We make classroom electronics and sell to schools through education dealers. Teachers want a ready-built two-wheel robot car that runs on the micro:bit and the AA cells they already have.

1. Volume is 3,000 a year, delivered assembled, without controller and cells.
2. The micro:bit plugs in by its edge: the card is 51.6 mm wide and 1.6 mm thick, with 40 contacts at 1.27 mm. It goes in and out every lesson.
3. Power comes from three AA cells (each up to 14.5 × 50.5 mm, 4.5 V together). One set should give 8 hours of running at an average of 1 W. A cell put in backwards must do no harm.
4. Controller and cells together weigh 80 g.
5. The car steers and turns on the spot. Top speed on fresh cells is 0.15 to 0.25 m/s, so that pupils can catch it at a desk's edge.
6. It runs on desks and hard floors, and crosses the 1 mm steps between desks pushed together.
7. With the controller out it fits a storage compartment of 100 mm across the car, 85 mm along it and 60 mm high. It weighs at most 100 g without controller and cells.
8. A pupil's hand may lean on the controller's seat or on the cells with 100 N for a moment.
9. Pupils will hold a wheel fast and push the car by hand. Neither may damage it.
10. One on-off control cuts all power, and can be found and reached with controller and cells in place.
11. Teachers can add modules on 2.54 mm headers (supply, bus, spare ports), and line sensors at the front, on M3 screws 40 mm apart.
12. A dealer can change a motor with a screwdriver, without soldering.

# The design

**What the car has to bear**

At the brief's limits the car weighs 100 + 80 = 180 g, or 1.8 N. The worst load is the hand: 100 N on the controller's seat or on the cells. Positions below are from the middle of the board, with y to the rear.

**Fitting card, cells and switch into 85 mm**

1. *The circuit board is the chassis.* The headers, card socket and switch all need a board on top. A separate tray under a full-size board would repeat the same area. The board is 1.6 mm FR4, 74 mm long and 72 mm over its wings.

2. *The card stands upright at the front.* Lying flat to the rear, it would cover the cells; lying forward, it would add about 40 mm of length.

3. *The cells lie across the car.* Their stock holder is 58 × 48 × 16 mm. Across, it fills the space between socket and switch to within 0.3 mm at each end. Lengthwise it needs 10 mm more, which brings the car from 75 to 85 mm and leaves no slack in the compartment.

4. *The switch is a toggle behind the holder.* A low slide switch would hide behind a 16 mm wall. The toggle's tip stands about 8 mm above the holder. It cuts both the motor and the logic supply.

**Two driven wheels and a slide**

5. *Each wheel has its own gearmotor, so the car turns on the spot.* The motors are N20 size, 12 × 10 mm, end to end under the rear of the board. The larger gearmotor common in school kits, about 70 × 22 × 19 mm, would run forward under the header pads and the sensor screws.

6. *The ratio follows from the speed.* Four stages of 3.5:1 give 150:1 and 110 rpm. On a 33.4 mm tyre that is π × 0.0334 × 110 / 60 = 0.19 m/s. A 50:1 gearbox would give 0.58 m/s.

7. *Torque is ample.* With the load centred on the cells, 31/48 of the weight rests on the wheels. At 180 g that is 0.57 N each, so with a friction of 1 a tyre slips at 0.57 × 16.7 mm = 0.01 N m. The motor is rated at 0.022 N m and stalls at 0.08 N m. Against a wall the tyres slip first.

8. *The third point is a steel dome.* A ball caster collects hair and grit. The polished head of an M4 cup-head bolt slides any way and can be replaced. On a 1 mm step its 6.6 mm dome radius meets the edge at 32 degrees. With 1.8 × 17/48 = 0.64 N on the skid and a friction of 0.2, climbing takes 0.64 × tan 43° = 0.6 N. The tyres offer 1.1 N at a friction of 1, and still 0.8 N at 0.7.

**A hand on the card socket**

9. *The skid's leg stands almost under the socket.* With nothing there, the board would reach 31.6 mm forward from the motor deck and bend about 2 mm under 100 N (FL³/3EI), which strains solder joints. Two anchor legs through the board also relieve the contacts' tails.

10. *The leg is part of the deck, in ABS.* The skid takes 100 × 44.1/48 = 92 N, 5.2 mm ahead of the toe's root. The toe is 14 × 4 mm, so the stress is 92 × 5.2 / 37 mm³ = 13 MPa, against about 40 for ABS. Three ribs stiffen the leg behind.

**Motors that a dealer can change**

11. *Each motor drops into two saddles under the deck, and a bracket closes it in from below.* The bracket lies on posts 0.1 mm longer than the motor is high. Only a foam pad presses the motor, so no tight plastic fit has to hold it, which would creep and let go.

12. *Cells and motors plug in.* The cells use a JST PH plug, the motors smaller JST ZH plugs, so neither fits the other's socket. Both motors are wired alike and go on either side. With both stalled the cells give about 1 A; the PH plug carries 2 A and the toggle 3 A.

**Mistakes the circuit must forgive**

13. *Reversed cell:* a guard beside each plus contact stands 0.4 mm proud of it, so a flat cell end cannot touch. A reverse guard on the board backs this up where two or three cells are reversed.

14. *Held wheel:* each motor line has a polyfuse that holds the 0.15 A of rated torque and trips at 0.3 A, below the 0.43 A of stall.

15. *Pushed car:* the motors then generate over 20 V for each m/s. A 5.6 V zener clamps the motor supply.

**How the pieces are made at 3,000 a year**

- Board: two copper layers and a printed legend, routed. The wings' inside corners have 0.6 mm radii, for a cutter of 1.2 mm at most.
- Deck, brackets and wheels: injection-moulded ABS. The volume carries the moulds, and saddles, pegs and bores come finished. Their taller walls need draft, here 0.6 degrees.
- Tyres: moulded silicone, parted on the crown.
- Pads: die-cut self-adhesive foam.
- Bought: gearmotors, card socket, headers, toggle, cell holder with crimped leads, connectors, screws, skid bolt and dome nut.

**Order of assembly**

1. Solder the lead sockets, card socket, headers and toggle to the board.
2. Push the skid bolt into its square hole in the deck, which stops it turning, and tighten the dome nut.
3. Put the deck's two dowels into the board and drive the two rear screws.
4. Pass the holder's plug through the board's slot, and screw the holder through the board into the deck.
5. Turn the car over. Drop in the motors, stick the pads into the brackets, and fit each bracket with two screws.
6. Plug in the three pairs of leads.
7. Stretch the tyres onto the wheels, and press the wheels on. The saddles behind the gearboxes take the thrust.

To change a motor, pull its plug and take out two screws. The motor comes out downward with its wheel on.

**Check against the brief**

1. Volume: processes suit 3,000 a year.
2. Card: the fit is met; the slot is 52 × 1.8 mm with 40 contacts at 1.27 mm. Wear from plugging every lesson is to be tested.
3. Cells: the holder suits the largest AA size. Eight hours at 1 W takes 8 Wh, or 2.2 Ah at an average of 3.6 V, which is about all that an alkaline set holds: to be tested. Reversed cells: met by the guards. Fresh 1.8 V lithium cells give 5.4 V, too close to the 5.6 V zener. A 6.2 V one, at 5% over and less 0.3 V in the diode, would let a pushed car put 6.2 × 1.05 − 0.3 = 6.2 V on the logic regulator, which takes 6 V. Lithium cells exceed the brief's 4.5 V, so the manual has to rule them out, and the board's legend says "NO LITHIUM CELLS" on the right wing, beside the holder; whether the zener bears them all the same is to be tested.
4. Payload of 80 g: met; with it the wheels need at most 0.01 N m each, and the motors are rated at 0.022.
5. Turning on the spot: met. Speed: met, 0.19 m/s running free and 0.19 × (1 − 0.01/0.08) = 0.17 m/s at the torque where the tyres slip, within 0.15 to 0.25.
6. Steps of 1 mm: enough grip by calculation, to be tested. The toe is only 2.7 mm off the floor, and the stops that point 8 asks for will be little more than 1 mm off it, so even thin cables and carpet edges can stop the car. Whether it must cross those has to be asked of the buyer.
7. Size: met, 90.2 × 75 × 51 mm. Mass: about 87 g by estimate, 3 g of it headers, to be weighed.
8. Hand on the controller's seat: the leg holds at the card's middle. More than about 3 mm off centre, a wheel lifts and the car tips, so the target is missed at the card's ends. Three-point support brings this about, and it stays open until the stops below are drawn. Hand on the middle of the cells: each wheel takes 32 N, and the strip of board above the motor deck alone would see 32 × 41.5 / 10.6 mm³ = 125 MPa, against over 300 for FR4. Over one end of the rear cell, one wheel takes about 80 N, which gives 80 × 6 / 2 mm³ = 240 MPa in the shaft where its flat begins. Mild steel yields at about that, so the supplier has to state the shaft's strength, and a stronger steel may be needed. Shaft and plain bushes are to be tested. Behind the axle, or near the front cell's ends, the car tips here too. The deck needs stops that just clear a 1 mm step, beside the skid as far out as the card's ends, and behind the axle. Their strength, and their room beside plugs and sensors, have to be worked out.
9. Pushing: the voltage is clamped, but the zener's heat is not settled. Until the polyfuses trip, a hard push can put 2 × 0.3 × 5.6 = 3.4 W or more into a zener rated at 1.5 W. How long it bears that must be worked out, or a larger one fitted, and then tested. Held wheel: protected only if the polyfuse trips, to be tested. A polyfuse is sure to trip only at about twice the current it holds. For one that holds 0.2 A that is 0.4 A, close to the 0.43 A of stall, and worn cells may not reach it. So the polyfuse here holds 0.15 A. The car can still drive, since a tyre slips at 0.15 − 0.28 × 0.012 / 0.058 = 0.09 A. It trips at 0.3 A, which a held motor draws down to 4.5 × 0.3 / 0.43 = 3.1 V, plus 0.3 V for each ohm that the polyfuse adds. Whether the motor bears being held on weaker cells has to be tested.
10. Switch: met; the toggle's tip clears the holder by about 8 mm, and it cuts both supplies.
11. Add-ons: met. The sensor screws have 3.2 mm holes 40 mm apart. All four 2.54 mm pad fields carry socket headers, for 3 g and some cost; with bare holes, a teacher would have to solder a header in before a module could be plugged on.
12. Motor change: met if the spare motor comes with its leads, plug and wheel fitted.

The model below still lacks the stops. I would not release the car until it has them, and until the zener's heat and the shaft's strength are settled.

design.py (build123d, millimetres) builds the pieces and their assembly, and ends with product, the parts list, where each made piece names the folder of its shop programs. Its other words: bodies: what moves as one, the first standing still; joins: how the copies of a body hold; joints: a tree, each at 0 in the pose drawn; holds_by: the pair that keeps a setting, or hand, or load; couples: gears, screws, belts and cables; rolls: how it runs on the floor; cables: drawn only; order: each copy with the way it comes from, and how far; show: about six seconds of the product at work; along: threaded on before the wire is fixed; yearly: how many are made in a year; spec: the ratings, loads, sizes and flows of such a product; drives: what moves each axis; tools: tool points with their payload; unit: two parts of one bought reducer or screw. Part 1 of 2:

FILE: design.py
"""Two-wheel classroom robot car for the micro:bit: circuit-board chassis, three AA cells, two gearmotors."""

from math import cos, radians, sin, tan

from build123d import *


# x runs across the car to its left wheel, y to the rear, both from the middle of the board.
DRAFT, ROOT_R = 0.6, 0.6
SLOPE = tan(radians(DRAFT))
BELOW = (Align.CENTER, Align.CENTER, Align.MAX)
ABOVE = (Align.CENTER, Align.CENTER, Align.MIN)
SIDES = (1, -1)

# Wheels
TYRE_D, TYRE_W, TYRE_CROWN = 33.4, 6.4, 0.7
SEAM_W, SEAM_H = 0.24, 0.06  # the parting line round the crown
TREAD_RIBS, TREAD_DEPTH, GROOVE_MOUTH, GROOVE_ROOT = 70, 0.35, 0.7, 0.2
TYRE_STRETCH = 0.6
RIM_D = 27.8
RIDGE_W, RIDGE_H = 2, 0.6  # keeps the tyre on the rim
WINDOWS, WINDOW_OUT, WINDOW_IN, SPOKE_W, WINDOW_OUT_R, WINDOW_IN_R, WINDOW_BLEND = 3, 10.6, 3.9, 3.1, 2.4, 1.6, 0.5
# The spokes rise to a round hub; in its cup stands a collar round the eye
FACE_CROWN, CUP_D, CUP_FLOOR_D, CUP_DEPTH = 0.4, 6.2, 4.4, 1
EYE_D, EYE_COLLAR_D, EYE_COLLAR_FOOT_D, EYE_COLLAR_H = 1.8, 2.8, 3.6, 0.5
HUB_D, HUB_OUT = 6, 2.4
SPOKE_CORE_D, SPOKE_CORE_AT, SPOKE_CORE_DEPTH = 2.6, 11, 4.6
BORE_PLAY, WHEEL_PRESS, CRUSH_RIBS, CRUSH_R, CRUSH_L = 0.06, 0.2, 3, 0.3, 5  # on the diameter: the D-bore is free, and its ribs are crushed
WHEEL_X, AXLE_Y, AXLE_Z = 41.5, 20.5, TYRE_D / 2
WHEEL_TURN = -6

# Gearmotor: N20 size, 12 x 10, with a 3 mm D-shaft
MOTOR_W, MOTOR_H, CAN_L, CAP_L, CAN_WALL = 12, 10, 13.5, 1.5, 1.4
GEARBOX_L, PLATE_T, MID_PLATE_T, MID_PLATE_Z = 9, 0.8, 0.5, -3.7
POST_D, POST_AT = 2.4, (4.4, 3.4)
BUSH_D, BUSH_H = 4, 0.6
SHAFT_D, SHAFT_FLAT, SHAFT_L, FLAT_FROM = 3, 2.5, 9, 1.5
GEAR_MODULE, PINION_TEETH, GEAR_TEETH, STAGES = 0.15, 10, 35, 4
STAGE_RATIO = GEAR_TEETH / PINION_TEETH
PINION_D, GEAR_D = GEAR_MODULE * PINION_TEETH - 0.05, GEAR_MODULE * GEAR_TEETH - 0.05
LAY_R, LAY_ANGLE, LAY_PIN_D = GEAR_MODULE * (PINION_TEETH + GEAR_TEETH) / 2, -22, 0.7
LAY_AT = (LAY_R * cos(radians(LAY_ANGLE)), LAY_R * sin(radians(LAY_ANGLE)))
STAGE_Z = ((-8.1, -7.2), (-6.9, -5.7), (-5.2, -3.8), (-3.1, -0.9))
ROTOR_SHAFT_D, ARMATURE_D, ARMATURE_L = 1, 6.6, 8
RUN = 0.05  # play of the gearmotor's plain bearings
TAB_AT, TAB_W, TAB_T, TAB_L = 4.2, 1.5, 0.3, 1.8
MOTOR_X = 34  # the gearbox's front face

# Deck: one moulding, which seats both motors and carries the skid
DECK_T, DECK_D, DECK_W, DECK_FRONT, DECK_REAR, DECK_CORNER = 3, 87.5, 74, 8, 38, 4
GEAR_WINDOW_X, GEAR_WINDOW_Y, GEAR_WINDOW = 29, 21.7, (4, 4)
SPINE_W, DECK_BLEND, RIB_W, LEAD_IN = 15, 3, 1.8, 0.4
PORT_NOTCH_X, PORT_NOTCH_Y = 29.2, 17.5  # leaves the ports' pads open below, where a header's tails end 1.6 over the gearbox
PIN_WINDOW = (9, 4)  # under the switch
DOWEL_AT, DOWEL_D, DOWEL_L, DOWEL_PLAY = (23, 23), 2.4, 1.4, 0.2  # two dowels place the deck on the board
BOSS_D, BOSS_PILOT, BOSS_ROOT_R, HOLDER_BOSS_L, REAR_BOSS_L = 6, 2.4, 0.5, 4, 6  # for the thread-forming screws from above
DECK_Z = AXLE_Z + MOTOR_H / 2

# Motor seats in the deck; x from the gearbox's front face, y from the axle
SEAT_PLAY, BRACKET_PLAY = 0.05, 0.1  # a side
SADDLE_T, SADDLE_H, SADDLE_LEAD = 1.6, 8, 0.8
SADDLE_XS = (-GEARBOX_L - BRACKET_PLAY - SADDLE_T / 2, -21)  # the first also takes the thrust when a wheel is pressed on
EAR_X, EAR_Y, EAR_BOSS_D, EAR_PILOT, EAR_HOLE = -7.5, 9.2, 5, 1.75, 2.4
PEG_Y, PEG_POST_D, PEG_D, PEG_PLAY = 8.2, 3.6, 2, 0.15
POST_L = MOTOR_H + BRACKET_PLAY

# Motor bracket: it lies flat on the deck's posts, and only its foam pad presses the motor, with about 9 N
BRACKET_T, BRACKET_WALL, BRACKET_WALL_H, BRACKET_BEVEL, BRACKET_RIM = 2, 1.3, 9, 1.2, 2.8
BRACKET_W, BRACKET_FRONT = MOTOR_W + 2 * (BRACKET_PLAY + BRACKET_WALL), BRACKET_PLAY + BRACKET_WALL
PAD_X, PAD_L, PAD_W, PAD_R, PAD_T, PAD_SQUEEZE = -16, 12, 6, 1, 1.5, 0.5
PAD_Z = -MOTOR_H - PAD_T + PAD_SQUEEZE

# Board
BOARD_T, BOARD_D, BOARD_W, BOARD_L, WING_SPAN, WING_L, BOARD_INSIDE_R = 1.6, 82, 58.6, 74, 72, 42, 0.6
FIX_X, FIX_Y, M3_HOLE, NOSE_HOLE = 20, 32, 3.2, 3
PITCH, PAD_HOLE = 2.54, 1
# Pad fields: middle, columns, rows
PAD_FIELDS = {"right sensor": ((-8.9, -33.1), 2, 3), "left sensor": ((8.9, -33.1), 2, 3), "bus": ((32.8, -4.8), 2, 5), "ports": ((31.8, 13.2), 2, 3)}
# Socket headers, one in each pad field
HEADER_H, HEADER_WAY, HEADER_WAY_DEPTH, HEADER_PIN, HEADER_TAIL = 8.5, 0.8, 6.5, 0.6, 3
LEAD_SLOT_X, LEAD_SLOT_W = -25.7, 5.2  # under the holder, wide enough for its plug
BOARD_Z = DECK_Z + DECK_T
TOP_Z = BOARD_Z + BOARD_T

# Cell holder: a stock unit for three IEC LR6 (AA) cells, 14.5 x 50.5
HOLDER_L, HOLDER_W, HOLDER_H, HOLDER_Y = 58, 48, 16, 3.5
FLOOR_T, END_T, END_CORNER = 2.4, 1.7, 6
CELL_D, BED_PITCH = 14.5, 15.5
CELL_Z = FLOOR_T + CELL_D / 2
LIP_R, LIP_ANGLE, LIP_SLIT = 7.4, 37, 1.2
LIP_INSIDE_ANGLE, LIP_SLIT_Z = 33, 3.5  # a lead-in, and slits deep enough for the lips to give 0.9 to the thickest cell
NOTCH_W, NOTCH_Z, NOTCH_LEAN, NOTCH_R = 14, 7.6, 8, 1.5
RIB_T, RIB_LOW, RIB_HIGH, RIB_KNEE = 1, 8, 15.3, 16.5
RECESS_D, RECESS_DEPTH, RIVET_HOLE = 7.6, 0.8, 3.1
END_SLOT_W, END_SLOT_H, END_SLOT_Z = 2, 6.4, 9
GUARD_Y, GUARD_W, GUARD_OUT, GUARD_H = 4.8, 1.4, 1.4, 10  # beside each plus contact and 0.4 proud of it: a reversed cell stays off, a button of 1.0 reaches it
RAMP_W, RAMP_OUT, RAMP_ANGLE, GUARD_LEAD = 2, 0.9, 15, 0.5  # ramps lead a cell's button onto the plus contact, and its shoulder past the guard
WIRE_HOLE = 1.3  # under the crimp tags
GROOVE_W, GROOVE_DEPTH = 1.4, 1.2  # for the link wire
MARK_DEPTH, MARK_CELL, MARK_BUTTON, MARK_D, MARK_X, MARK_SIGN = 0.15, (19.5, 5.8), (2, 3), 5.6, 19, (3.4, 0.7)
HOLDER_SCREW_PITCH, HOLDER_HOLE, HOLDER_SEAT_D = 30.5, 3.4, 5.2
WALL_X = HOLDER_L / 2 - END_T  # an end wall's inner face, level with the cells' axes
BEDS = ((-BED_PITCH, 1), (0, -1), (BED_PITCH, 1))  # y of each bed, and the end at which its spring stands

# Cell contacts
WIRE_D = 0.7
# The spring from its eye to its tip: turns, radius, height. It is drawn free, 12 long; a cell presses it to between 3.1 and 4.4, with 12 to 16 N.
SPRING_COILS = ((0, 1.9, 0), (0.5, 1.9, 0), (1.25, 4.6, 0), (1.5, 4.6, 0.1), (2.5, 4.1, 3.8), (3.5, 3.6, 7.3), (4.5, 3.1, 10.2), (5.5, 2.5, 11.3))
TAG_T, TAG_D, TAG_TAIL_W, TAG_TAIL_L, TAG_BARREL = 0.3, 4.2, 1.6, 6.8, (1.5, 1)  # each is crimped to its wire before it is riveted in, so nothing is soldered in the tray
RIVET_D, RIVET_BORE, FLARE_T, PETALS, PETAL_GAP = 3, 2.2, 0.3, 6, 14
EYELET_HEAD_D, EYELET_HEAD_H, EYELET_EDGE, EYELET_FLARE_D = 4.4, 0.4, 0.3, 5.2
STUD_HEAD_D, STUD_HEAD_H, STUD_EDGE, STUD_FLARE_D = 4.2, 0.7, 0.5, 7
WEB_T = END_T - RECESS_DEPTH
EYELET_GRIP, STUD_GRIP = WEB_T + TAG_T + WIRE_D, WEB_T + TAG_T

# Card socket: a stock micro:bit edge connector, card 51.6 x 1.6, 40 ways at 1.27
SOCKET_L, SOCKET_H, SOCKET_FRONT, SOCKET_BACK, SOCKET_R, SOCKET_EDGE = 56.6, 10.3, 3.4, 2.8, 1.8, 0.3
GATE_MARK_D, GATE_MARK_DEPTH, GATE_MARK_Z = 1.2, 0.15, 6
SLOT_Y, SLOT_L, SLOT_W, SLOT_FLOOR, SLOT_LEAD = -23.6, 52, 1.8, 3.6, 0.4
WAYS, WAY_PITCH = 40, 1.27
WAY_W, WAY_BACK, WAY_MOUTH, WAY_H, TAIL_GAP = 0.8, 2.3, 0.1, 9.8, 0.4
SOCKET_CORE = (50, 1.2, 2.4)
ANCHOR_X, ANCHOR_D, ANCHOR_HOLE, ANCHOR_IN, ANCHOR_OUT = 26.9, 1.6, 1.8, 3, 2.8  # two legs soldered through the board, so that a knock on the card spares the tails
CONTACT_T, CONTACT_W, CONTACT_R, TAIL_W, TAIL_OUT = 0.3, 0.7, 0.6, 0.5, 4.8
CONTACT_LEGS = (TAIL_OUT - WAY_BACK + CONTACT_T / 2, 1.65, 6.4, 1.7)  # tail, stem, arm, tip, between the corners of its middle line
CONTACT_BENDS = (90, -16, 41)  # drawn free; a 1.6 card presses each back by 0.4, with 0.7 N, and the forty hold it with about 15 N
BARB_W, BARB_FROM, BARB_TO = 0.96, 0.95, 1.5

# Toggle switch: sub-miniature, single pole, pins at 2.54
SWITCH_Y, SWITCH_L, SWITCH_W, SWITCH_H, FRAME_T = 30.8, 10.2, 5.2, 7.6, 0.5
FRAME_FLAP = (6.4, 3)
FRAME_TUCK, CASE_FOOT = 1, 0.8  # the frame is folded under the case, whose foot keeps it off the board
COLLAR_D, COLLAR_H, COLLAR_BORE, COLLAR_FOOT = 4.9, 6.3, 3.9, 0.15
LEVER_PIVOT, LEVER_L, LEVER_ROOT_D, LEVER_TIP_D, LEVER_BALL_D, THROW = 11, 12.4, 1.7, 2.5, 3.6, 13
SWITCH_PIN, SWITCH_PIN_L = (0.5, 0.7), 3

# Skid: a leg of the deck, whose toe rides on the smooth dome of a cup-head bolt
SKID_Y, TOE_W, TOE_T, TOE_EDGE_R = -27.5, 14, 4, 0.8
# The leg stands under the card socket, for a hand that leans on it with 100 N; behind it the ribs rise clear of the floor
LEG_FRONT, LEG_T, LEG_LEAN, LEG_ROOT_R, HEEL_Y, LEG_RIB_END = -22.3, 3, 3, 1, -16, 5

# Screws: thread, length, head across, head high
HOLDER_SCREW, DECK_SCREW, BRACKET_SCREW, SKID_SCREW = (3, 10, 5, 1.2), (2.9, 9.5, 5.5, 2.4), (2.2, 9.5, 4.2, 1.8), (4, 8, 10, 2.7)
SKID_NECK_L, SKID_NECK_PLAY, SKID_SCREW_RIM = 3, 0.3, 0.4  # its square neck sits in a square hole, which holds it while the nut is tightened
SINK = 0.1  # the countersunk heads lie this far under the cells
TOE_Z = SKID_SCREW[3]
# Nut: thread, across flats, high
NUT_M4 = (4, 7, 3.2)
DOME_NUT_H, DOME_NUT_D, DOME_NUT_DEPTH = 8, 6.6, 4.8

# Lead connectors, two ways each, under the board: JST PH for the cells and the smaller JST ZH for the motors, so that neither plug fits the other's socket
# Socket and plug: wide, long, high; key: wide, high; depth: how far the plug goes in; tail: of each pin, behind the socket
PH = {"pitch": 2, "socket": (7.9, 6, 5.5), "plug": (5.8, 6.8, 3.6), "key": (1, 0.6), "depth": 4.6, "tail": 2.6}
ZH = {"pitch": 1.5, "socket": (6, 6, 3.7), "plug": (4.5, 5.4, 2.5), "key": (0.8, 0.3), "depth": 4, "tail": 0.8}
PLUG_PRESS = 0.06
# Where each mouth lies, and which way it faces, in degrees from the rear
LEAD_PLACES = {"left motor": ((12, 1), 0), "right motor": ((-12, 1), 0), "cells": ((-17, -24.2), 90)}
LEAD_D, LEAD_BEND, LINK_D, LINK_BEND = 0.9, 3.7, 0.6, 2

HOLDER_SCREWS = [(0, HOLDER_Y + s * HOLDER_SCREW_PITCH / 2) for s in SIDES]
REAR_SCREWS = [(s * FIX_X, FIX_Y) for s in SIDES]
NOSE_HOLES = [(s * FIX_X, -FIX_Y) for s in SIDES]
BRACKET_SCREWS = [(s * (MOTOR_X + EAR_X), AXLE_Y + e * EAR_Y) for s in SIDES for e in SIDES]
BRACKET_PEGS = [(s * (MOTOR_X + SADDLE_XS[1]), AXLE_Y + e * PEG_Y) for s in SIDES for e in SIDES]
DOWELS = [(s * DOWEL_AT[0], DOWEL_AT[1]) for s in SIDES]
ANCHORS = [(s * ANCHOR_X, SLOT_Y) for s in SIDES]
SWITCH_PINS = [(k * PITCH, SWITCH_Y) for k in (-1, 0, 1)]
WIRE_X = WALL_X - 0.05 - WIRE_HOLE / 2
LEAD_HOLES = [(-WIRE_X, HOLDER_Y - BED_PITCH), (-WIRE_X, HOLDER_Y)]
WAY_XS = [(k - (WAYS - 1) / 2) * WAY_PITCH for k in range(WAYS)]


def polar(r, degrees, about=(0, 0)):
    return (about[0] + r * cos(radians(degrees)), about[1] + r * sin(radians(degrees)))


def field_holes(middle, columns, rows):
    """A pad field's holes, row by row from the rear."""
    return [(middle[0] + (c - (columns - 1) / 2) * PITCH, middle[1] - (r - (rows - 1) / 2) * PITCH) for r in range(rows) for c in range(columns)]


def board_outline():
    with BuildSketch() as outline:
        Rectangle(BOARD_W, BOARD_L)
        Rectangle(WING_SPAN, WING_L)
        fillet([v for v in outline.vertices() if abs(v.X) < WING_SPAN / 2 - 1 and abs(v.Y) < BOARD_L / 2 - 1], BOARD_INSIDE_R)
        Circle(BOARD_D / 2, mode=Mode.INTERSECT)
        with Locations((LEAD_SLOT_X, HOLDER_Y - BED_PITCH / 2)):
            SlotCenterToCenter(BED_PITCH, LEAD_SLOT_W, rotation=90, mode=Mode.SUBTRACT)
    return outline.sketch


def make_board():
    with BuildPart() as board:
        extrude(board_outline(), BOARD_T)
        with Locations(HOLDER_SCREWS + REAR_SCREWS + NOSE_HOLES):
            Hole(M3_HOLE / 2)
        with Locations((0, -FIX_Y)):
            Hole(NOSE_HOLE / 2)
        with Locations([at for field in PAD_FIELDS.values() for at in field_holes(*field)] + SWITCH_PINS):
            Hole(PAD_HOLE / 2)
        with Locations(ANCHORS):
            Hole(ANCHOR_HOLE / 2)
        with Locations(DOWELS):
            Hole((DOWEL_D + DOWEL_PLAY) / 2)
    return board.part


def deck_outline():
    with BuildSketch() as outline:
        with Locations((0, DECK_FRONT)):
            Rectangle(DECK_W, DECK_REAR - DECK_FRONT, align=(Align.CENTER, Align.MIN))
        Circle(DECK_D / 2, mode=Mode.INTERSECT)
        fillet([v for v in outline.vertices() if v.Y > DECK_FRONT + 1], DECK_CORNER)
        with Locations([(s * DECK_W / 2, DECK_FRONT) for s in SIDES]):
            RectangleRounded(DECK_W - 2 * PORT_NOTCH_X, 2 * (PORT_NOTCH_Y - DECK_FRONT), 1, mode=Mode.SUBTRACT)
        with Locations((0, LEG_FRONT)):
            Rectangle(SPINE_W, DECK_FRONT - LEG_FRONT, align=(Align.CENTER, Align.MIN))
        fillet([v for v in outline.vertices() if abs(v.Y - DECK_FRONT) < 0.01 and abs(v.X) < SPINE_W], 1)
        fillet([v for v in outline.vertices() if abs(v.Y - DECK_FRONT) < 0.01 and abs(v.X) > SPINE_W], DECK_BLEND)
        with Locations([(s * GEAR_WINDOW_X, GEAR_WINDOW_Y) for s in SIDES]):
            RectangleRounded(*GEAR_WINDOW, 0.3, mode=Mode.SUBTRACT)
        with Locations((0, SWITCH_Y)):
            RectangleRounded(*PIN_WINDOW, 1, mode=Mode.SUBTRACT)
    return outline.sketch


def leg_front(z):
    """The y of the leg's front face, which leans back from the toe; z from the deck's underside."""
    return LEG_FRONT + (z + DECK_Z - TOE_Z - TOE_T) * tan(radians(LEG_LEAN))


def over_toe():
    """The room in front of the leg, from the toe's rounded rim up."""
    toe_top, top, nose = TOE_Z + TOE_T - DECK_Z, DECK_T + 1, SKID_Y - 3 * TOE_W
    with BuildPart() as room:
        with BuildSketch(Plane.YZ) as side:
            Polygon((nose, toe_top), (LEG_FRONT, toe_top), (leg_front(top), top), (nose, top), align=None)
            fillet(side.vertices().group_by(Axis.Y)[0].sort_by(Axis.X)[-1], LEG_ROOT_R)
        extrude(amount=DECK_W, both=True)
        with Locations((0, LEG_FRONT - LEG_ROOT_R, toe_top)):
            Box(2 * DECK_W, LEG_FRONT - LEG_ROOT_R - nose, TOE_EDGE_R, align=(Align.CENTER, Align.MAX, Align.MAX))
        with BuildPart(mode=Mode.SUBTRACT) as crown:
            with BuildSketch(Plane.XY.offset(toe_top)):
                with Locations((0, SKID_Y / 2)):
                    SlotCenterToCenter(-SKID_Y, TOE_W + 2 * (TOE_T - TOE_EDGE_R) * SLOPE, rotation=90)
            extrude(amount=-TOE_T)
            fillet(crown.edges().group_by(Axis.Z)[-1], TOE_EDGE_R)
    return room.part


def skid_leg():
    """A wall down from the deck's spine, with the toe before it and three ribs behind."""
    sole = TOE_Z - DECK_Z
    bay, neck = (TOE_W - 3 * RIB_W) / 2, SKID_SCREW[0] + SKID_NECK_PLAY
    with BuildPart() as leg:
        with BuildSketch(Plane.XY.offset(sole)):
            with Locations((0, (SKID_Y + LEG_RIB_END) / 2)):
                SlotCenterToCenter(LEG_RIB_END - SKID_Y, TOE_W, rotation=90)
        extrude(amount=-sole, taper=-DRAFT)
        with BuildSketch(Plane.YZ):
            Polygon((HEEL_Y, sole), (LEG_RIB_END + TOE_W, sole), (LEG_RIB_END + TOE_W, 0), (LEG_RIB_END, 0), align=None)
        extrude(amount=TOE_W, both=True, mode=Mode.SUBTRACT)
        # Two bays between the ribs; the middle rib ends on the front boss
        with BuildPart(mode=Mode.SUBTRACT):
            with BuildSketch(Plane.XZ):
                with Locations([(s * (RIB_W + bay) / 2, sole) for s in SIDES]):
                    Trapezoid(bay, -sole, 90 - DRAFT, align=(Align.CENTER, Align.MIN))
            extrude(amount=-2 * SKID_Y, both=True)
            with BuildSketch(Plane.YZ):
                Polygon((leg_front(sole) + LEG_T, sole), (LEG_RIB_END, sole), (LEG_RIB_END, 0), (leg_front(0) + LEG_T, 0), align=None)
            extrude(amount=TOE_W, both=True, mode=Mode.INTERSECT)
        with BuildSketch(Plane.YZ):
            Polygon((HEEL_Y, sole), (LEG_RIB_END, sole), (LEG_RIB_END, 0), (HOLDER_SCREWS[1][1] - BOSS_D / 3, 0), align=None)
        extrude(amount=RIB_W, both=True, mode=Mode.SUBTRACT)
        with BuildSketch(Plane.XY.offset(sole + TOE_T)):
            with Locations((0, SKID_Y)):
                RectangleRounded(neck, neck, SKID_NECK_PLAY)
        extrude(amount=-TOE_T, taper=-DRAFT, mode=Mode.SUBTRACT)
    return leg.part


def saddle():
    """A rib under z = 0, across the motor's can, with a lead-in."""
    room = MOTOR_W / 2 + SEAT_PLAY
    mouth = room + (SADDLE_H - MOTOR_H / 2) * SLOPE
    with BuildPart() as rib:
        with BuildSketch():
            Rectangle(SADDLE_T, 2 * PEG_Y + SADDLE_T)
        extrude(amount=-SADDLE_H, taper=DRAFT)
        with BuildSketch(Plane.YZ):
            with Locations((0, -MOTOR_H / 2)):
                Circle(room)
            flank = [(room, -MOTOR_H / 2), (mouth, 2 * SADDLE_LEAD - SADDLE_H), (mouth + SADDLE_LEAD, -SADDLE_H)]
            Polygon(*((-y, z) for y, z in flank), *reversed(flank), align=None)
        extrude(amount=SADDLE_T, both=True, mode=Mode.SUBTRACT)
    return rib.part


def boss(d, length):
    """Hangs under z = 0 from a rounded root, and is d across at its end."""
    root = d / 2 + length * SLOPE
    with BuildPart() as post:
        with BuildSketch(Plane.XZ):
            with BuildLine():
                Polyline((root + BOSS_ROOT_R, 0), (0, 0), (0, -length), (d / 2, -length), (root - BOSS_ROOT_R * SLOPE, -BOSS_ROOT_R))
                TangentArc((root + BOSS_ROOT_R, 0), (root - BOSS_ROOT_R * SLOPE, -BOSS_ROOT_R), tangent=(-1, 0))
            make_face()
        revolve(axis=Axis.Z)
    return post.part


def pilot(d, depth):
    """A drafted hole for a thread-forming screw, d across under its lead-in; its mouth lies on z = 0."""
    with BuildPart() as hole:
        Cone(d / 2 - depth * SLOPE, d / 2, depth, align=BELOW)
        Cone(d / 2 - LEAD_IN, d / 2 + LEAD_IN, 2 * LEAD_IN, align=BELOW)
    return hole.part


def dowel(d, length):
    with BuildPart() as pin:
        Cylinder(d / 2, length, align=ABOVE)
        chamfer(pin.edges().sort_by(Axis.Z)[-1], LEAD_IN)
    return pin.part


def make_deck():
    """z = 0 is the plate's underside, on which the motors lie."""
    rib, peg = saddle(), dowel(PEG_D, BRACKET_T)
    boss_hole, ear_hole = pilot(BOSS_PILOT, DECK_T + REAR_BOSS_L), pilot(EAR_PILOT, DECK_T + POST_L)
    with BuildPart() as deck:
        extrude(deck_outline(), DECK_T)
        # Motor seats: two saddles, two screw bosses and two posts with pegs each
        with Locations([(s * (MOTOR_X + x), AXLE_Y) for s in SIDES for x in SADDLE_XS]):
            add(rib)
        for places, post in ((BRACKET_SCREWS, boss(EAR_BOSS_D, POST_L)), (BRACKET_PEGS, boss(PEG_POST_D, POST_L)),
                             (HOLDER_SCREWS, boss(BOSS_D, HOLDER_BOSS_L)), (REAR_SCREWS, boss(BOSS_D, REAR_BOSS_L))):
            with Locations(places):
                add(post)
        extrude(deck_outline(), DECK_Z, both=True, mode=Mode.INTERSECT)
        add(skid_leg())
        add(over_toe(), mode=Mode.SUBTRACT)
        with Locations([Location((x, y, -POST_L), (180, 0, 0)) for x, y in BRACKET_PEGS]):
            add(peg)
        # A rib along the spine, from boss to boss
        with BuildSketch():
            with Locations((0, HOLDER_Y)):
                Rectangle(RIB_W, HOLDER_SCREW_PITCH)
        extrude(amount=LEAD_IN - HOLDER_BOSS_L, taper=DRAFT)
        with Locations([(x, y, DECK_T) for x, y in DOWELS]):
            add(dowel(DOWEL_D, DOWEL_L))
        with Locations([(x, y, DECK_T) for x, y in HOLDER_SCREWS + REAR_SCREWS]):
            add(boss_hole, mode=Mode.SUBTRACT)
        with Locations([Location((x, y, -POST_L), (180, 0, 0)) for x, y in BRACKET_SCREWS]):
            add(ear_hole, mode=Mode.SUBTRACT)
    return deck.part


def make_bracket():
    """Shuts the motor into its seat and covers the gears. The origin lies on the deck's underside, over the gearbox's front face."""
    floor, room_w = -POST_L, MOTOR_W + 2 * BRACKET_PLAY
    back, shoulder = SADDLE_XS[1] - BRACKET_RIM, EAR_X + BRACKET_RIM
    with BuildPart() as bracket:
        with BuildSketch(Plane.XY.offset(floor)):
            with Locations((back, 0)):
                Rectangle(BRACKET_FRONT - back, BRACKET_W, align=(Align.MIN, Align.CENTER))
        extrude(amount=-BRACKET_T)
        chamfer(bracket.edges().filter_by(Axis.X).group_by(Axis.Z)[0], BRACKET_BEVEL)
        with BuildSketch(Plane.XY.offset(floor)):
            with Locations(((back + shoulder) / 2, 0)):
                RectangleRounded(shoulder - back, 2 * (EAR_Y + BRACKET_RIM), BRACKET_RIM - 0.3)
        extrude(amount=-BRACKET_T)
        # Walls round the gearbox, with a lead-in
        with BuildSketch(Plane.XY.offset(floor)):
            with Locations((shoulder, 0)):
                Rectangle(BRACKET_FRONT - shoulder, BRACKET_W, align=(Align.MIN, Align.CENTER))
        extrude(amount=BRACKET_WALL_H, taper=DRAFT)
        with BuildPart(mode=Mode.SUBTRACT) as room:
            with BuildSketch(Plane.XY.offset(floor)):
                with Locations((-GEARBOX_L / 2, 0)):
                    Rectangle(GEARBOX_L + 2 * BRACKET_PLAY, room_w)
            extrude(amount=BRACKET_WALL_H - 2 * LEAD_IN, taper=-DRAFT)
            extrude(room.faces().sort_by(Axis.Z)[-1], 2 * LEAD_IN, taper=-25)
        # Fork for the shaft's bush, with a lead-in
        with BuildSketch(Plane.YZ.offset(-1)):
            with Locations((0, -MOTOR_H / 2)):
                Circle(BUSH_D / 2 + BRACKET_PLAY)
                Trapezoid(BUSH_D + 2 * BRACKET_PLAY + MOTOR_H * tan(radians(5)), MOTOR_H / 2, 85, rotation=180, align=(Align.CENTER, Align.MAX))
        extrude(amount=BRACKET_FRONT + 1, mode=Mode.SUBTRACT)
        # Bed for the pad
        with BuildSketch(Plane.XY.offset(PAD_Z)):
            with Locations((PAD_X, 0)):
                RectangleRounded(PAD_L + 0.6, PAD_W + 0.6, PAD_R)
        extrude(amount=PAD_T, mode=Mode.SUBTRACT)
        with Locations([(EAR_X, s * EAR_Y) for s in SIDES]):
            Hole(EAR_HOLE / 2)
        with Locations([(SADDLE_XS[1], s * PEG_Y, floor) for s in SIDES]):
            CounterSinkHole((PEG_D + PEG_PLAY) / 2, (PEG_D + PEG_PLAY) / 2 + 0.3, BRACKET_T, 90)
    return bracket.part


def make_motor_pad():
    """Firm self-adhesive foam, drawn free."""
    with BuildPart() as pad:
        with BuildSketch():
            RectangleRounded(PAD_L, PAD_W, PAD_R)
        extrude(amount=PAD_T)
    return pad.part


def window_outlines():
    """The wheel's windows, between hub, rim and straight spokes; one lies about +y."""
    with BuildSketch() as windows:
        Circle(WINDOW_OUT)
        Circle(WINDOW_IN, mode=Mode.SUBTRACT)
        with PolarLocations(0, WINDOWS, 90 + 180 / WINDOWS):
            Rectangle(RIM_D, SPOKE_W, align=(Align.MIN, Align.CENTER), mode=Mode.SUBTRACT)
        for ring, radius in ((WINDOW_OUT, WINDOW_OUT_R), (WINDOW_IN, WINDOW_IN_R)):
            fillet([v for v in windows.vertices() if abs(Vector(v).length - ring) < 0.01], radius)
    return windows.sketch


def shaft_section(play):
    """The 3 mm D-shaft of an N20 gearmotor, 2.5 over its flat."""
    with BuildSketch() as section:
        Circle((SHAFT_D + play) / 2)
        with Locations((0, SHAFT_FLAT - SHAFT_D / 2)):
            Rectangle(SHAFT_D, SHAFT_D, align=(Align.CENTER, Align.MIN), mode=Mode.SUBTRACT)
    return section.sketch


def wheel_windows():
    with BuildPart() as windows:
        with BuildSketch(Plane.XY.offset(-TYRE_W / 2)):
            add(window_outlines())
        extrude(amount=TYRE_W + FACE_CROWN, taper=-DRAFT)
    return windows.part


def make_wheel():
    """z = 0 is the tyre's middle plane, and +z points away from the car."""
    half, rim = TYRE_W / 2, RIM_D / 2
    hub_end, shaft_end = -half - HUB_OUT, MOTOR_X + SHAFT_L - WHEEL_X
    cup_lip, cup_floor = (CUP_D / 2, half + FACE_CROWN), half + FACE_CROWN - CUP_DEPTH
    with BuildPart() as wheel:
        with BuildSketch(Plane.XZ):
            with BuildLine():
                Polyline(cup_lip, (CUP_FLOOR_D / 2, cup_floor), (EYE_COLLAR_FOOT_D / 2, cup_floor), (EYE_COLLAR_D / 2, cup_floor + EYE_COLLAR_H), (0, cup_floor + EYE_COLLAR_H),
                         (0, hub_end), (HUB_D / 2 - 0.05, hub_end), (HUB_D / 2, -half - ROOT_R), (HUB_D / 2 + ROOT_R, -half), (rim - 0.3, -half), (rim - 0.03, -half + 0.3),
                         (rim, -RIDGE_W / 2), (rim + RIDGE_H - 0.02, -RIDGE_W / 4), (rim + RIDGE_H, 0), (rim + RIDGE_H - 0.02, RIDGE_W / 4), (rim, RIDGE_W / 2),
                         (rim - 0.03, half - 0.3), (rim - 0.3, half))
                TangentArc(cup_lip, (rim - 0.3, half), tangent=(1, 0))
            make_face()
        revolve(axis=Axis.Z)
        add(wheel_windows(), mode=Mode.SUBTRACT)
        fillet([e for e in wheel.edges(Select.NEW) if e.center().Z > 0], WINDOW_BLEND)
        with Locations((0, 0, -half)):
            with PolarLocations(SPOKE_CORE_AT, WINDOWS, 90 + 180 / WINDOWS):
                Cone(SPOKE_CORE_D / 2, SPOKE_CORE_D / 2 - SPOKE_CORE_DEPTH * SLOPE, SPOKE_CORE_DEPTH, align=ABOVE, mode=Mode.SUBTRACT)
        # The D-bore ends at a shoulder, on which the shaft stops
        with BuildSketch(Plane.XY.offset(hub_end)):
            add(shaft_section(BORE_PLAY))
        extrude(amount=shaft_end - hub_end, mode=Mode.SUBTRACT)
        with Locations((0, 0, shaft_end)):
            with PolarLocations((SHAFT_D - WHEEL_PRESS) / 2 + CRUSH_R, CRUSH_RIBS, -90):
                Cylinder(CRUSH_R, CRUSH_L, align=BELOW)
        with Locations((0, 0, hub_end)):
            Cone(SHAFT_D / 2 + 0.3, EYE_D / 2, 0.9, align=ABOVE, mode=Mode.SUBTRACT)
        Hole(EYE_D / 2)
    return wheel.part


def make_tyre():
    half, bore, crest = TYRE_W / 2, (RIM_D - TYRE_STRETCH) / 2, TYRE_D / 2 - SEAM_H
    with BuildPart() as tyre:
        with BuildSketch(Plane.XZ):
            with BuildLine():
                Polyline((crest - TYRE_CROWN, half), (bore, half), (bore, RIDGE_W / 2), (bore + RIDGE_H, RIDGE_W / 4), (bore + RIDGE_H, -RIDGE_W / 4),
                         (bore, -RIDGE_W / 2), (bore, -half), (crest - TYRE_CROWN, -half))
                ThreePointArc((crest - TYRE_CROWN, -half), (crest, 0), (crest - TYRE_CROWN, half))
            make_face()
            Polygon((crest - SEAM_H, -SEAM_W), (crest + SEAM_H, 0), (crest - SEAM_H, SEAM_W), align=None)
        revolve(axis=Axis.Z)
        # Cross grooves, which follow the crown and leave the ribs between them
        with BuildPart(mode=Mode.PRIVATE) as groove:
            with BuildLine(Plane.XZ):
                ThreePointArc((crest - 1.44 * TYRE_CROWN, -1.2 * half), (crest, 0), (crest - 1.44 * TYRE_CROWN, 1.2 * half))
            path = groove.pending_edges[0]
            with BuildSketch(Plane(path @ 0, x_dir=(0, 1, 0), z_dir=path % 0)):
                Polygon((-GROOVE_ROOT / 2, TREAD_DEPTH), (GROOVE_ROOT / 2, TREAD_DEPTH), (GROOVE_MOUTH - GROOVE_ROOT / 2, -TREAD_DEPTH), (GROOVE_ROOT / 2 - GROOVE_MOUTH, -TREAD_DEPTH), align=None)
            sweep()
        with PolarLocations(0, TREAD_RIBS, 90 + 180 / TREAD_RIBS):
            add(groove.part, mode=Mode.SUBTRACT)
    return tyre.part


def side_wall_section():
    """The rear wall of the tray, with the lip that curls over the cell."""
    outer, about = HOLDER_W / 2, (BED_PITCH, CELL_Z)
    out_r = outer - CELL_Z * SLOPE - BED_PITCH
    with BuildSketch() as section:
        with BuildLine():
            Polyline(polar(LIP_R, 0, about), (BED_PITCH + LIP_R - CELL_Z * SLOPE, 0), (outer, 0), polar(out_r, 0, about))
            ThreePointArc(*(polar(out_r, LIP_ANGLE * k / 2, about) for k in range(3)))
            Line(polar(out_r, LIP_ANGLE, about), polar(LIP_R, LIP_INSIDE_ANGLE, about))
            ThreePointArc(*(polar(LIP_R, LIP_INSIDE_ANGLE * k / 2, about) for k in (2, 1, 0)))
        make_face()
    return section.sketch


def end_wall_openings():
    """In the end wall at +x: rivet holes, their recesses, and a slot at each rib."""
    with BuildPart() as openings:
        with BuildSketch(Plane.YZ.offset(HOLDER_L / 2)):
            with Locations([(y, CELL_Z) for y, _ in BEDS]):
                Circle(RECESS_D / 2)
        extrude(amount=-RECESS_DEPTH)
        with BuildSketch(Plane.YZ.offset(HOLDER_L / 2)):
            with Locations([(y, CELL_Z) for y, _ in BEDS]):
                Circle(RIVET_HOLE / 2)
        extrude(amount=-END_T - 0.2)
        with BuildSketch(Plane.YZ.offset(HOLDER_L / 2)):
            with Locations([(s * BED_PITCH / 2, END_SLOT_Z) for s in SIDES]):
                Rectangle(END_SLOT_W, END_SLOT_H)
        extrude(amount=0.3 - END_T, taper=DRAFT)
    return openings.part


def wire_ways():
    """Holes through the floor for the leads, the groove under it for the link from the rear bed's plus to the front bed's spring, and a gap in the rear rib for the other link."""
    a, b = Vector(-WIRE_X, BED_PITCH), Vector(WIRE_X, -BED_PITCH)
    with BuildPart() as groove:
        with BuildSketch():
            SlotCenterPoint((a + b) / 2, b, GROOVE_W)
        extrude(amount=GROOVE_DEPTH)
        with Locations([(-WIRE_X, y) for y, _ in BEDS] + [b]):
            Cylinder(WIRE_HOLE / 2, FLOOR_T, align=ABOVE)
        with Locations((WIRE_X, BED_PITCH / 2, CELL_Z)):
            Box(WIRE_HOLE, 2 * RIB_T, WIRE_HOLE)
    return groove.part


def plus_lead_in(guard_y):
    """On an end wall's inner face, round a plus contact, with +z into the bed and +y up: the ramp over the contact, and the guard beside it."""
    run, foot, top = 1 / tan(radians(RAMP_ANGLE)), TAG_D / 2 + 0.1, GUARD_H - CELL_Z
    with BuildPart() as lead_in:
        with BuildSketch(Plane.YZ):
            Polygon((foot, -0.2), (foot + (RAMP_OUT + 0.2) * run, -0.2), (foot, RAMP_OUT), align=None)
        extrude(amount=RAMP_W / 2, both=True)
        with BuildSketch(Plane.YZ.offset(guard_y)):
            Polygon((-CELL_D / 2, -0.2), (top, -0.2), (top, GUARD_OUT - GUARD_LEAD), (top - GUARD_LEAD * run, GUARD_OUT), (-CELL_D / 2, GUARD_OUT), align=None)
        extrude(amount=GUARD_W / 2, both=True)
    return lead_in.part


def wall_place(y, end):
    """In the tray, on an end wall's inner face, at a cell's axis: +z points into the bed, +y up."""
    return Location(Plane((end * WALL_X, y, CELL_Z), x_dir=(0, -end, 0), z_dir=(-end, 0, 0)))


def make_tray():
    """The origin is the middle of the underside."""
    end, side = HOLDER_L / 2, HOLDER_W / 2
    inner = lambda z: WALL_X + (z - CELL_Z) * SLOPE + 0.04
    with BuildPart() as tray:
        # Side walls, with the finger notch and a slit at each end so that the lips can spring
        with BuildSketch(Plane.YZ):
            add(side_wall_section())
            mirror(about=Plane.YZ)
        extrude(amount=end, both=True)
        with BuildSketch(Plane.XZ) as notch:
            lip_top = CELL_Z + (side - BED_PITCH) * sin(radians(LIP_ANGLE))
            mouth = NOTCH_W / 2 + (lip_top - NOTCH_Z) * tan(radians(NOTCH_LEAN))
            Polygon((-NOTCH_W / 2, NOTCH_Z), (NOTCH_W / 2, NOTCH_Z), (mouth, lip_top), (mouth + 5, lip_top), (mouth + 5, HOLDER_H + 1),
                    (-mouth - 5, HOLDER_H + 1), (-mouth - 5, lip_top), (-mouth, lip_top), align=None)
            fillet([v for v in notch.vertices() if abs(v.X) < mouth + 1], NOTCH_R)
            for s in SIDES:
                Polygon((s * (WALL_X - LIP_SLIT), LIP_SLIT_Z), (s * end, LIP_SLIT_Z), (s * end, HOLDER_H), (s * (WALL_X - LIP_SLIT - 0.3), HOLDER_H), align=None)
        extrude(amount=side + 1, both=True, mode=Mode.SUBTRACT)
        # Floor
        with BuildSketch(Plane.YZ):
            Trapezoid(HOLDER_W, FLOOR_T, 90 - DRAFT, align=(Align.CENTER, Align.MIN))
        extrude(amount=end, both=True)
        # End walls
        with BuildPart() as ends:
            with BuildSketch(Plane.YZ) as wall:
                Trapezoid(HOLDER_W, HOLDER_H, 90 - DRAFT, align=(Align.CENTER, Align.MIN))
                fillet(wall.vertices().group_by(Axis.Y)[-1], END_CORNER)
            extrude(amount=end, both=True)
            with BuildSketch(Plane.XZ):
                Polygon((-inner(0), 0), (inner(0), 0), (inner(HOLDER_H), HOLDER_H), (-inner(HOLDER_H), HOLDER_H), align=None)
            extrude(amount=side + 1, both=True, mode=Mode.SUBTRACT)
        # Ribs between the beds, low in the middle
        with BuildPart() as ribs:
            with BuildSketch(Plane.YZ):
                with Locations([(s * BED_PITCH / 2, FLOOR_T) for s in SIDES]):
                    Trapezoid(RIB_T, RIB_HIGH - FLOOR_T, 90 - DRAFT, align=(Align.CENTER, Align.MIN))
            extrude(amount=WALL_X + 0.5, both=True)
            with BuildSketch(Plane.XZ):
                Polygon((-RIB_KNEE, RIB_LOW), (RIB_KNEE, RIB_LOW), (WALL_X + 0.5, RIB_HIGH), (-WALL_X - 0.5, RIB_HIGH), align=None)
            extrude(amount=side, both=True, mode=Mode.SUBTRACT)
        for y, spring_end in BEDS:
            with Locations(wall_place(y, -spring_end)):
                add(plus_lead_in(-GUARD_Y if y < 0 else GUARD_Y))
        openings = end_wall_openings()
        add([openings, openings.rotate(Axis.Z, 180), wire_ways()], mode=Mode.SUBTRACT)
        # Polarity marks
        with BuildSketch(Plane.XY.offset(FLOOR_T)):
            for y, spring_end in BEDS:
                with Locations((spring_end * MARK_BUTTON[0] / 2, y)):
                    Rectangle(*MARK_CELL)
                with Locations((-spring_end * MARK_CELL[0] / 2, y)):
                    Rectangle(*MARK_BUTTON)
                with Locations([(s * MARK_X, y) for s in SIDES]):
                    Circle(MARK_D / 2)
                    Rectangle(*MARK_SIGN, mode=Mode.SUBTRACT)
                with Locations((-spring_end * MARK_X, y)):
                    Rectangle(*MARK_SIGN, rotation=90, mode=Mode.SUBTRACT)
        extrude(amount=-MARK_DEPTH, mode=Mode.SUBTRACT)
        # Seats that take the screws' whole heads, rim and cone
        d, _, _, head_h = HOLDER_SCREW
        cone_top = FLOOR_T - SINK - head_h + (HOLDER_SEAT_D - d) / 2
        with Locations([(0, s * HOLDER_SCREW_PITCH / 2, cone_top) for s in SIDES]):
            CounterSinkHole(HOLDER_HOLE / 2, HOLDER_SEAT_D / 2, counter_sink_angle=90)
            Cylinder(HOLDER_SEAT_D / 2, head_h, align=ABOVE, mode=Mode.SUBTRACT)
    return tray.part


def make_spring():
    """A conical coil along +z, whose eye lies on z = 0 round the origin."""
    points = []
    for (turn, r, z), (next_turn, next_r, next_z) in zip(SPRING_COILS, SPRING_COILS[1:]):
        steps = round(12 * (next_turn - turn))
        points += [(*polar(r + (next_r - r) * k / steps, 360 * turn + 30 * k), WIRE_D / 2 + z + (next_z - z) * k / steps) for k in range(bool(points), steps + 1)]
    with BuildPart() as spring:
        with BuildLine():
            path = Spline(points)
        with BuildSketch(Plane(path @ 0, z_dir=path % 0)):
            Circle(WIRE_D / 2)
        sweep(path=path, binormal=None)
    return spring.part


def make_tag():
    """A ring terminal, with its barrel crimped shut; the wire leaves toward -y."""
    with BuildPart() as tag:
        with Locations((0, -TAG_TAIL_L)):
            Box(TAG_TAIL_W, *TAG_BARREL, align=(Align.CENTER, Align.MIN, Align.MIN))
        fillet(tag.edges().filter_by(Axis.Y).group_by(Axis.Z)[-1], TAG_T)
        with BuildSketch():
            Circle(TAG_D / 2)
            Rectangle(TAG_TAIL_W, TAG_TAIL_L, align=(Align.CENTER, Align.MAX))
            Circle(RIVET_HOLE / 2, mode=Mode.SUBTRACT)
        extrude(amount=TAG_T)
    return tag.part


def rivet(head_d, head_h, head_edge, grip, flare_d):
    """A tubular rivet as set: the head stands on z = 0, and the tail is split into petals."""
    with BuildPart() as part:
        Cylinder(head_d / 2, head_h, align=ABOVE)
        fillet(part.edges().sort_by(Axis.Z)[-1], head_edge)
        Cylinder(RIVET_D / 2, grip + FLARE_T, align=BELOW)
        with BuildSketch(Plane.XY.offset(-grip)):
            Circle(flare_d / 2)
            with PolarLocations(RIVET_D / 2 + 0.3, PETALS):
                Polygon((0, 0), polar(flare_d, -PETAL_GAP), polar(flare_d, PETAL_GAP), align=None, mode=Mode.SUBTRACT)
        extrude(amount=-FLARE_T)
        Hole(RIVET_BORE / 2)
        fillet(part.edges().group_by(Axis.Z)[-1].sort_by(SortBy.RADIUS)[0], FLARE_T)
    return part.part


def make_eyelet():
    return rivet(EYELET_HEAD_D, EYELET_HEAD_H, EYELET_EDGE, EYELET_GRIP, EYELET_FLARE_D)


def make_stud():
    return rivet(STUD_HEAD_D, STUD_HEAD_H, STUD_EDGE, STUD_GRIP, STUD_FLARE_D)


def card_slot():
    with BuildPart() as slot:
        with BuildSketch(Plane.XY.offset(SLOT_FLOOR)):
            Rectangle(SLOT_L, SLOT_W)
        extrude(amount=SOCKET_H - SLOT_FLOOR - SLOT_LEAD)
        extrude(slot.faces().sort_by(Axis.Z)[-1], SLOT_LEAD, taper=-30)
    return slot.part


def contact_way():
    """The groove for one contact, open to the card slot and to the underside, with a seat for its barbs."""
    with BuildPart() as ways:
        with BuildSketch(Plane.YZ):
            Polygon((-WAY_BACK, 0), (-WAY_MOUTH, 0), (-WAY_MOUTH, SLOT_FLOOR), (-SLOT_W / 2 + 0.1, SLOT_FLOOR), (-SLOT_W / 2 + 0.1, WAY_H), (-WAY_BACK, WAY_H), align=None)
        extrude(amount=WAY_W / 2, both=True)
        with Locations((0, -WAY_BACK)):
            Box(BARB_W, CONTACT_T, BARB_TO, align=(Align.CENTER, Align.MIN, Align.MIN))
            Box(WAY_W, 2 * CONTACT_T, BARB_FROM, align=ABOVE)
    return ways.part


def socket_coring():
    """Under the housing: a gap for the contacts' tails, and a channel that thins the floor."""
    with BuildPart() as coring:
        with Locations((0, -WAY_MOUTH, 0)):
            Box(WAYS * WAY_PITCH, SOCKET_FRONT, TAIL_GAP, align=(Align.CENTER, Align.MAX, Align.MIN))
        with BuildSketch():
            with Locations((0, SOCKET_BACK - SOCKET_CORE[1] * 1.5)):
                SlotOverall(*SOCKET_CORE[:2])
        extrude(amount=SOCKET_CORE[2], taper=DRAFT)
    return coring.part


def make_socket():
    """The origin lies on the board, under the middle of the card slot."""
    with BuildPart() as socket:
        with BuildSketch():
            with Locations((0, (SOCKET_BACK - SOCKET_FRONT) / 2)):
                RectangleRounded(SOCKET_L, SOCKET_FRONT + SOCKET_BACK, SOCKET_R)
        extrude(amount=SOCKET_H, taper=DRAFT)
        fillet(socket.edges().group_by(Axis.Z)[-1], SOCKET_EDGE)
        add(card_slot(), mode=Mode.SUBTRACT)
        way = contact_way()
        with Locations([(x, 0) for x in WAY_XS]):
            add(way, mode=Mode.SUBTRACT)
        add(socket_coring(), mode=Mode.SUBTRACT)
        with Locations([(s * ANCHOR_X, 0) for s in SIDES]):
            Cylinder(ANCHOR_D / 2, ANCHOR_IN, align=ABOVE, mode=Mode.SUBTRACT)
        with BuildSketch(Plane.YZ.offset(SOCKET_L / 2 - GATE_MARK_Z * SLOPE - GATE_MARK_DEPTH)):
            with Locations(((SOCKET_BACK - SOCKET_FRONT) / 2, GATE_MARK_Z)):
                Circle(GATE_MARK_D / 2)
        extrude(amount=1, mode=Mode.SUBTRACT)
    return socket.part


def make_anchor():
    with BuildPart() as anchor:
        with Locations((0, 0, ANCHOR_IN)):
            Cylinder(ANCHOR_D / 2, ANCHOR_IN + ANCHOR_OUT, align=BELOW)
        chamfer(anchor.edges().sort_by(Axis.Z)[0], LEAD_IN)
    return anchor.part


def contact_corners():
    """The corners of the contact's middle line, as (y, z) from the card slot."""
    points, heading = [(-TAIL_OUT, CONTACT_T / 2)], 0
    for leg, bend in zip(CONTACT_LEGS, (*CONTACT_BENDS, 0)):
        points.append(polar(leg, heading, points[-1]))
        heading += bend
    return points


def barb_edge():
    return [(CONTACT_W / 2, BARB_FROM), (BARB_W / 2, BARB_FROM + 0.1), (BARB_W / 2, BARB_TO - 0.2), (CONTACT_W / 2, BARB_TO)]


def make_contact():
    with BuildPart() as contact:
        with BuildLine(Plane.YZ):
            path = FilletPolyline(*contact_corners(), radius=CONTACT_R + CONTACT_T / 2)
        with BuildSketch(Plane.XZ.offset(TAIL_OUT)):
            Rectangle(CONTACT_W, CONTACT_T, align=(Align.CENTER, Align.MIN))
        sweep()
        with BuildSketch(Plane.XZ.offset(WAY_BACK)):
            Polygon(*barb_edge(), *((-x, z) for x, z in reversed(barb_edge())), align=None)
        extrude(amount=-CONTACT_T)
        with Locations([(s * (TAIL_W + CONTACT_W) / 2, 0) for s in SIDES]):
            Box(CONTACT_W, 2 * TAIL_OUT, BARB_FROM, align=ABOVE, mode=Mode.SUBTRACT)
    return contact.part


def can_section():
    with BuildSketch() as section:
        Circle(MOTOR_W / 2)
        Rectangle(MOTOR_W, MOTOR_H, mode=Mode.INTERSECT)
    return section.sketch


def make_motor_can():
    """All parts of the gearmotor have their origin on the gearbox's front face, with the shaft along +z."""
    with BuildPart() as can:
        with BuildSketch(Plane.XY.offset(-GEARBOX_L)):
            add(can_section())
        extrude(amount=-CAN_L)
        with Locations((0, 0, -GEARBOX_L - CAN_WALL)):
            Cylinder(MOTOR_H / 2 - CAN_WALL, CAN_L, align=BELOW, mode=Mode.SUBTRACT)
        Hole((ROTOR_SHAFT_D + RUN) / 2)
    return can.part


def make_motor_cap():
    back = -GEARBOX_L - CAN_L - CAP_L
    with BuildPart() as cap:
        with BuildSketch(Plane.XY.offset(back)):
            add(can_section())
        extrude(amount=CAP_L)
        with Locations((0, 0, back)):
            Cylinder(2.5, 1, align=BELOW)
            with Locations([(s * TAB_AT, 0) for s in SIDES]):
                Box(TAB_T, TAB_W, TAB_L, align=BELOW)
            Cylinder((ROTOR_SHAFT_D + RUN) / 2, CAP_L, align=ABOVE, mode=Mode.SUBTRACT)
    return cap.part


def make_motor_rotor():
    top = -GEARBOX_L - CAN_WALL - 0.1
    with BuildPart() as rotor:
        with Locations((0, 0, STAGE_Z[0][1])):
            Cylinder(PINION_D / 2, STAGE_Z[0][1] - STAGE_Z[0][0], align=BELOW)
            Cylinder(ROTOR_SHAFT_D / 2, GEARBOX_L + CAN_L + CAP_L + STAGE_Z[0][1] - 0.1, align=BELOW)
        with BuildSketch(Plane.XY.offset(top)):
            Circle(ARMATURE_D / 2)
            with PolarLocations(ARMATURE_D / 2, 3):
                SlotOverall(3.6, 1, mode=Mode.SUBTRACT)
        extrude(amount=-ARMATURE_L)
        with Locations((0, 0, top)):
            Cylinder(1.2, CAN_L - CAN_WALL - 0.2, align=BELOW)
    return rotor.part


def make_gearbox():
    pins = [LAY_AT, (-LAY_AT[0], -LAY_AT[1])]
    with BuildPart() as gearbox:
        for z, thick in ((-PLATE_T, PLATE_T), (MID_PLATE_Z, MID_PLATE_T), (-GEARBOX_L, PLATE_T)):
            with BuildSketch(Plane.XY.offset(z)):
                RectangleRounded(MOTOR_W, MOTOR_H, 0.6)
            extrude(amount=thick)
        with Locations((*pins[1], MID_PLATE_Z)):
            Cylinder(PINION_D / 2 + 0.3, MID_PLATE_T, align=ABOVE, mode=Mode.SUBTRACT)
        with Locations([(s * POST_AT[0], s * POST_AT[1]) for s in SIDES]):
            Cylinder(POST_D / 2, GEARBOX_L, align=BELOW)
        with Locations(pins):
            Cylinder(LAY_PIN_D / 2, GEARBOX_L, align=BELOW)
        Cylinder(BUSH_D / 2, BUSH_H, align=ABOVE)
        with Locations((0, 0, MID_PLATE_Z)):
            Cylinder((SHAFT_D + RUN) / 2, GEARBOX_L, align=ABOVE, mode=Mode.SUBTRACT)
        Hole(PINION_D / 2 + 0.2)
    return gearbox.part

def make_cluster(stage):
    """The gear of one stage with the pinion of the next, without teeth"""
    (low, high), top = STAGE_Z[stage], STAGE_Z[stage + 1][1]
    with BuildPart() as cluster:
        with Locations((0, 0, low)):
            Cylinder(GEAR_D / 2, high - low, align=ABOVE)
            Cylinder(PINION_D / 2, top - low, align=ABOVE)
        Hole((LAY_PIN_D + RUN) / 2)
    return cluster.part


def make_output_shaft():
    low, high = STAGE_Z[-1]
    with BuildPart() as shaft:
        with Locations((0, 0, MID_PLATE_Z)):
            Cylinder(SHAFT_D / 2, SHAFT_L - MID_PLATE_Z, align=ABOVE)
        chamfer(shaft.edges().sort_by(Axis.Z)[-1], 0.3)
        with Locations((0, SHAFT_FLAT - SHAFT_D / 2, FLAT_FROM)):
            Box(SHAFT_D, SHAFT_D, SHAFT_L, align=(Align.CENTER, Align.MIN, Align.MIN), mode=Mode.SUBTRACT)
        with Locations((0, 0, low)):
            Cylinder(GEAR_D / 2, high - low, align=ABOVE)
        with Locations((0, 0, MID_PLATE_Z)):
            Cylinder(LAY_PIN_D / 2, MID_PLATE_Z - STAGE_Z[1][0] + 0.1, align=BELOW)
    return shaft.part


def make_switch_case():
    with BuildPart() as case:
        with Locations((0, 0, CASE_FOOT + FRAME_T)):
            Box(SWITCH_L - 2 * FRAME_T, SWITCH_W, SWITCH_H - CASE_FOOT - 2 * FRAME_T, align=ABOVE)
        Box(SWITCH_L - 2 * FRAME_TUCK, SWITCH_W, CASE_FOOT + FRAME_T, align=ABOVE)
        with Locations([(x, 0) for x, _ in SWITCH_PINS]):
            Box(*SWITCH_PIN, SWITCH_PIN_L, align=BELOW)
    return case.part


def make_switch_frame():
    case = make_switch_case()
    with BuildPart() as frame:
        with Locations((0, 0, CASE_FOOT)):
            Box(SWITCH_L, SWITCH_W, SWITCH_H - CASE_FOOT, align=ABOVE)
        fillet(frame.edges().filter_by(Axis.Y).group_by(Axis.Z)[-1], FRAME_T)
        with Locations((0, 0, SWITCH_H)):
            Box(FRAME_FLAP[0], SWITCH_W + 2 * FRAME_T, FRAME_FLAP[1], align=BELOW)
            Cylinder(COLLAR_D / 2, COLLAR_H, align=ABOVE)
            Cone(COLLAR_D / 2 + COLLAR_FOOT - 0.02, COLLAR_D / 2, 0.8, align=ABOVE)
        chamfer(frame.edges().sort_by(Axis.Z)[-1], 0.15)
        add(case, mode=Mode.SUBTRACT)
        with Locations((0, 0, LEVER_PIVOT)):
            Sphere((LEVER_BALL_D + RUN) / 2, mode=Mode.SUBTRACT)
            Cone(LEVER_BALL_D / 2 - 0.15, COLLAR_BORE / 2, SWITCH_H + COLLAR_H - LEVER_PIVOT, align=ABOVE, mode=Mode.SUBTRACT)
    return frame.part


def make_switch_lever():
    with BuildPart() as lever:
        Sphere(LEVER_BALL_D / 2)
        Cone(LEVER_ROOT_D / 2, LEVER_TIP_D / 2 - 0.1, LEVER_L, align=ABOVE)
        with Locations((0, 0, LEVER_L)):
            Sphere(LEVER_TIP_D / 2)
    return lever.part


def plug_section(series, play=0.0):
    (wide, _, high), (key_w, key_h), middle = series["plug"], series["key"], -series["socket"][2] / 2
    with BuildSketch() as section:
        with Locations((0, middle)):
            Rectangle(wide + play, high + play)
        with Locations((0, middle - high / 2)):
            Rectangle(key_w + play, 2 * key_h + play)
    return section.sketch


def make_lead_socket(series):
    """Hangs under z = 0, with its mouth at y = 0, facing +y."""
    with BuildPart() as socket:
        Box(*series["socket"], align=(Align.CENTER, Align.MAX, Align.MAX))
        with BuildSketch(Plane.XZ):
            add(plug_section(series, -PLUG_PRESS))
        extrude(amount=series["depth"], mode=Mode.SUBTRACT)
        with Locations([(s * series["pitch"] / 2, -series["socket"][1], 0) for s in SIDES]):
            Box(0.5, series["tail"], 0.3, align=(Align.CENTER, Align.MAX, Align.MAX))
    return socket.part


def make_lead_plug(series):
    wide, length, high = series["plug"]
    with BuildPart() as plug:
        with BuildSketch(Plane.XZ.offset(series["depth"])):
            add(plug_section(series))
        extrude(amount=-length)
        with Locations((0, length - series["depth"], -series["socket"][2] / 2)):
            Box(wide + 1, 0.8, high + 0.8, align=(Align.CENTER, Align.MAX, Align.CENTER))
    return plug.part


def make_header(columns, rows):
    """A socket header for a pad field; the origin lies on the board, under its middle."""
    ways = field_holes((0, 0), columns, rows)
    with BuildPart() as header:
        Box(columns * PITCH, rows * PITCH, HEADER_H, align=ABOVE)
        with Locations([(x, y, HEADER_H) for x, y in ways]):
            Box(HEADER_WAY, HEADER_WAY, HEADER_WAY_DEPTH, align=BELOW, mode=Mode.SUBTRACT)
        with Locations(ways):
            Box(HEADER_PIN, HEADER_PIN, HEADER_TAIL, align=BELOW)
    return header.part


def cross_recess(across, top):
    with BuildPart() as recess:
        with BuildSketch(Plane.XY.offset(top)):
            Rectangle(across, across / 4.5)
            Rectangle(across / 4.5, across)
        extrude(amount=-across / 2)
        with Locations((0, 0, top)):
            Cone(across / 6, across / 2, across / 2, align=BELOW, mode=Mode.INTERSECT)
    return recess.part


def tapping_shank(d, length):
    with BuildPart() as shank:
        Cylinder(d / 2, length, align=BELOW)
        chamfer(shank.edges().sort_by(Axis.Z)[0], 0.3 * d)
    return shank.part


def make_flat_screw(d, length, head_d, head_h):
    """A cone of 90 degrees under a short rim; z = 0 is the top of the head."""
    cone_h = (head_d - d) / 2
    with BuildPart() as screw:
        add(tapping_shank(d, length))
        Cylinder(head_d / 2, head_h - cone_h, align=BELOW)
        with Locations((0, 0, -head_h)):
            Cone(d / 2, head_d / 2, cone_h, align=ABOVE)
        add(cross_recess(d, 0), mode=Mode.SUBTRACT)
    return screw.part


def make_pan_screw(d, length, head_d, head_h):
    with BuildPart() as screw:
        Cylinder(head_d / 2, head_h, align=ABOVE)
        fillet(screw.edges().sort_by(Axis.Z)[-1], head_h / 2)
        add(tapping_shank(d, length))
        add(cross_recess(d, head_h), mode=Mode.SUBTRACT)
    return screw.part


def make_cup_bolt(d, length, head_d, head_h):
    """A carriage bolt: a plain dome with no recess, over a square neck."""
    with BuildPart() as bolt:
        with BuildSketch(Plane.XZ):
            with BuildLine():
                Polyline((0, head_h), (0, -length), (0.4 * d, -length), (d / 2, 0.1 * d - length), (d / 2, 0), (head_d / 2, 0), (head_d / 2, SKID_SCREW_RIM))
                TangentArc((0, head_h), (head_d / 2, SKID_SCREW_RIM), tangent=(1, 0))
            make_face()
        revolve(axis=Axis.Z)
        with BuildSketch():
            RectangleRounded(d + 0.1, d + 0.1, 0.1 * d)
        extrude(amount=-SKID_NECK_L)
    return bolt.part
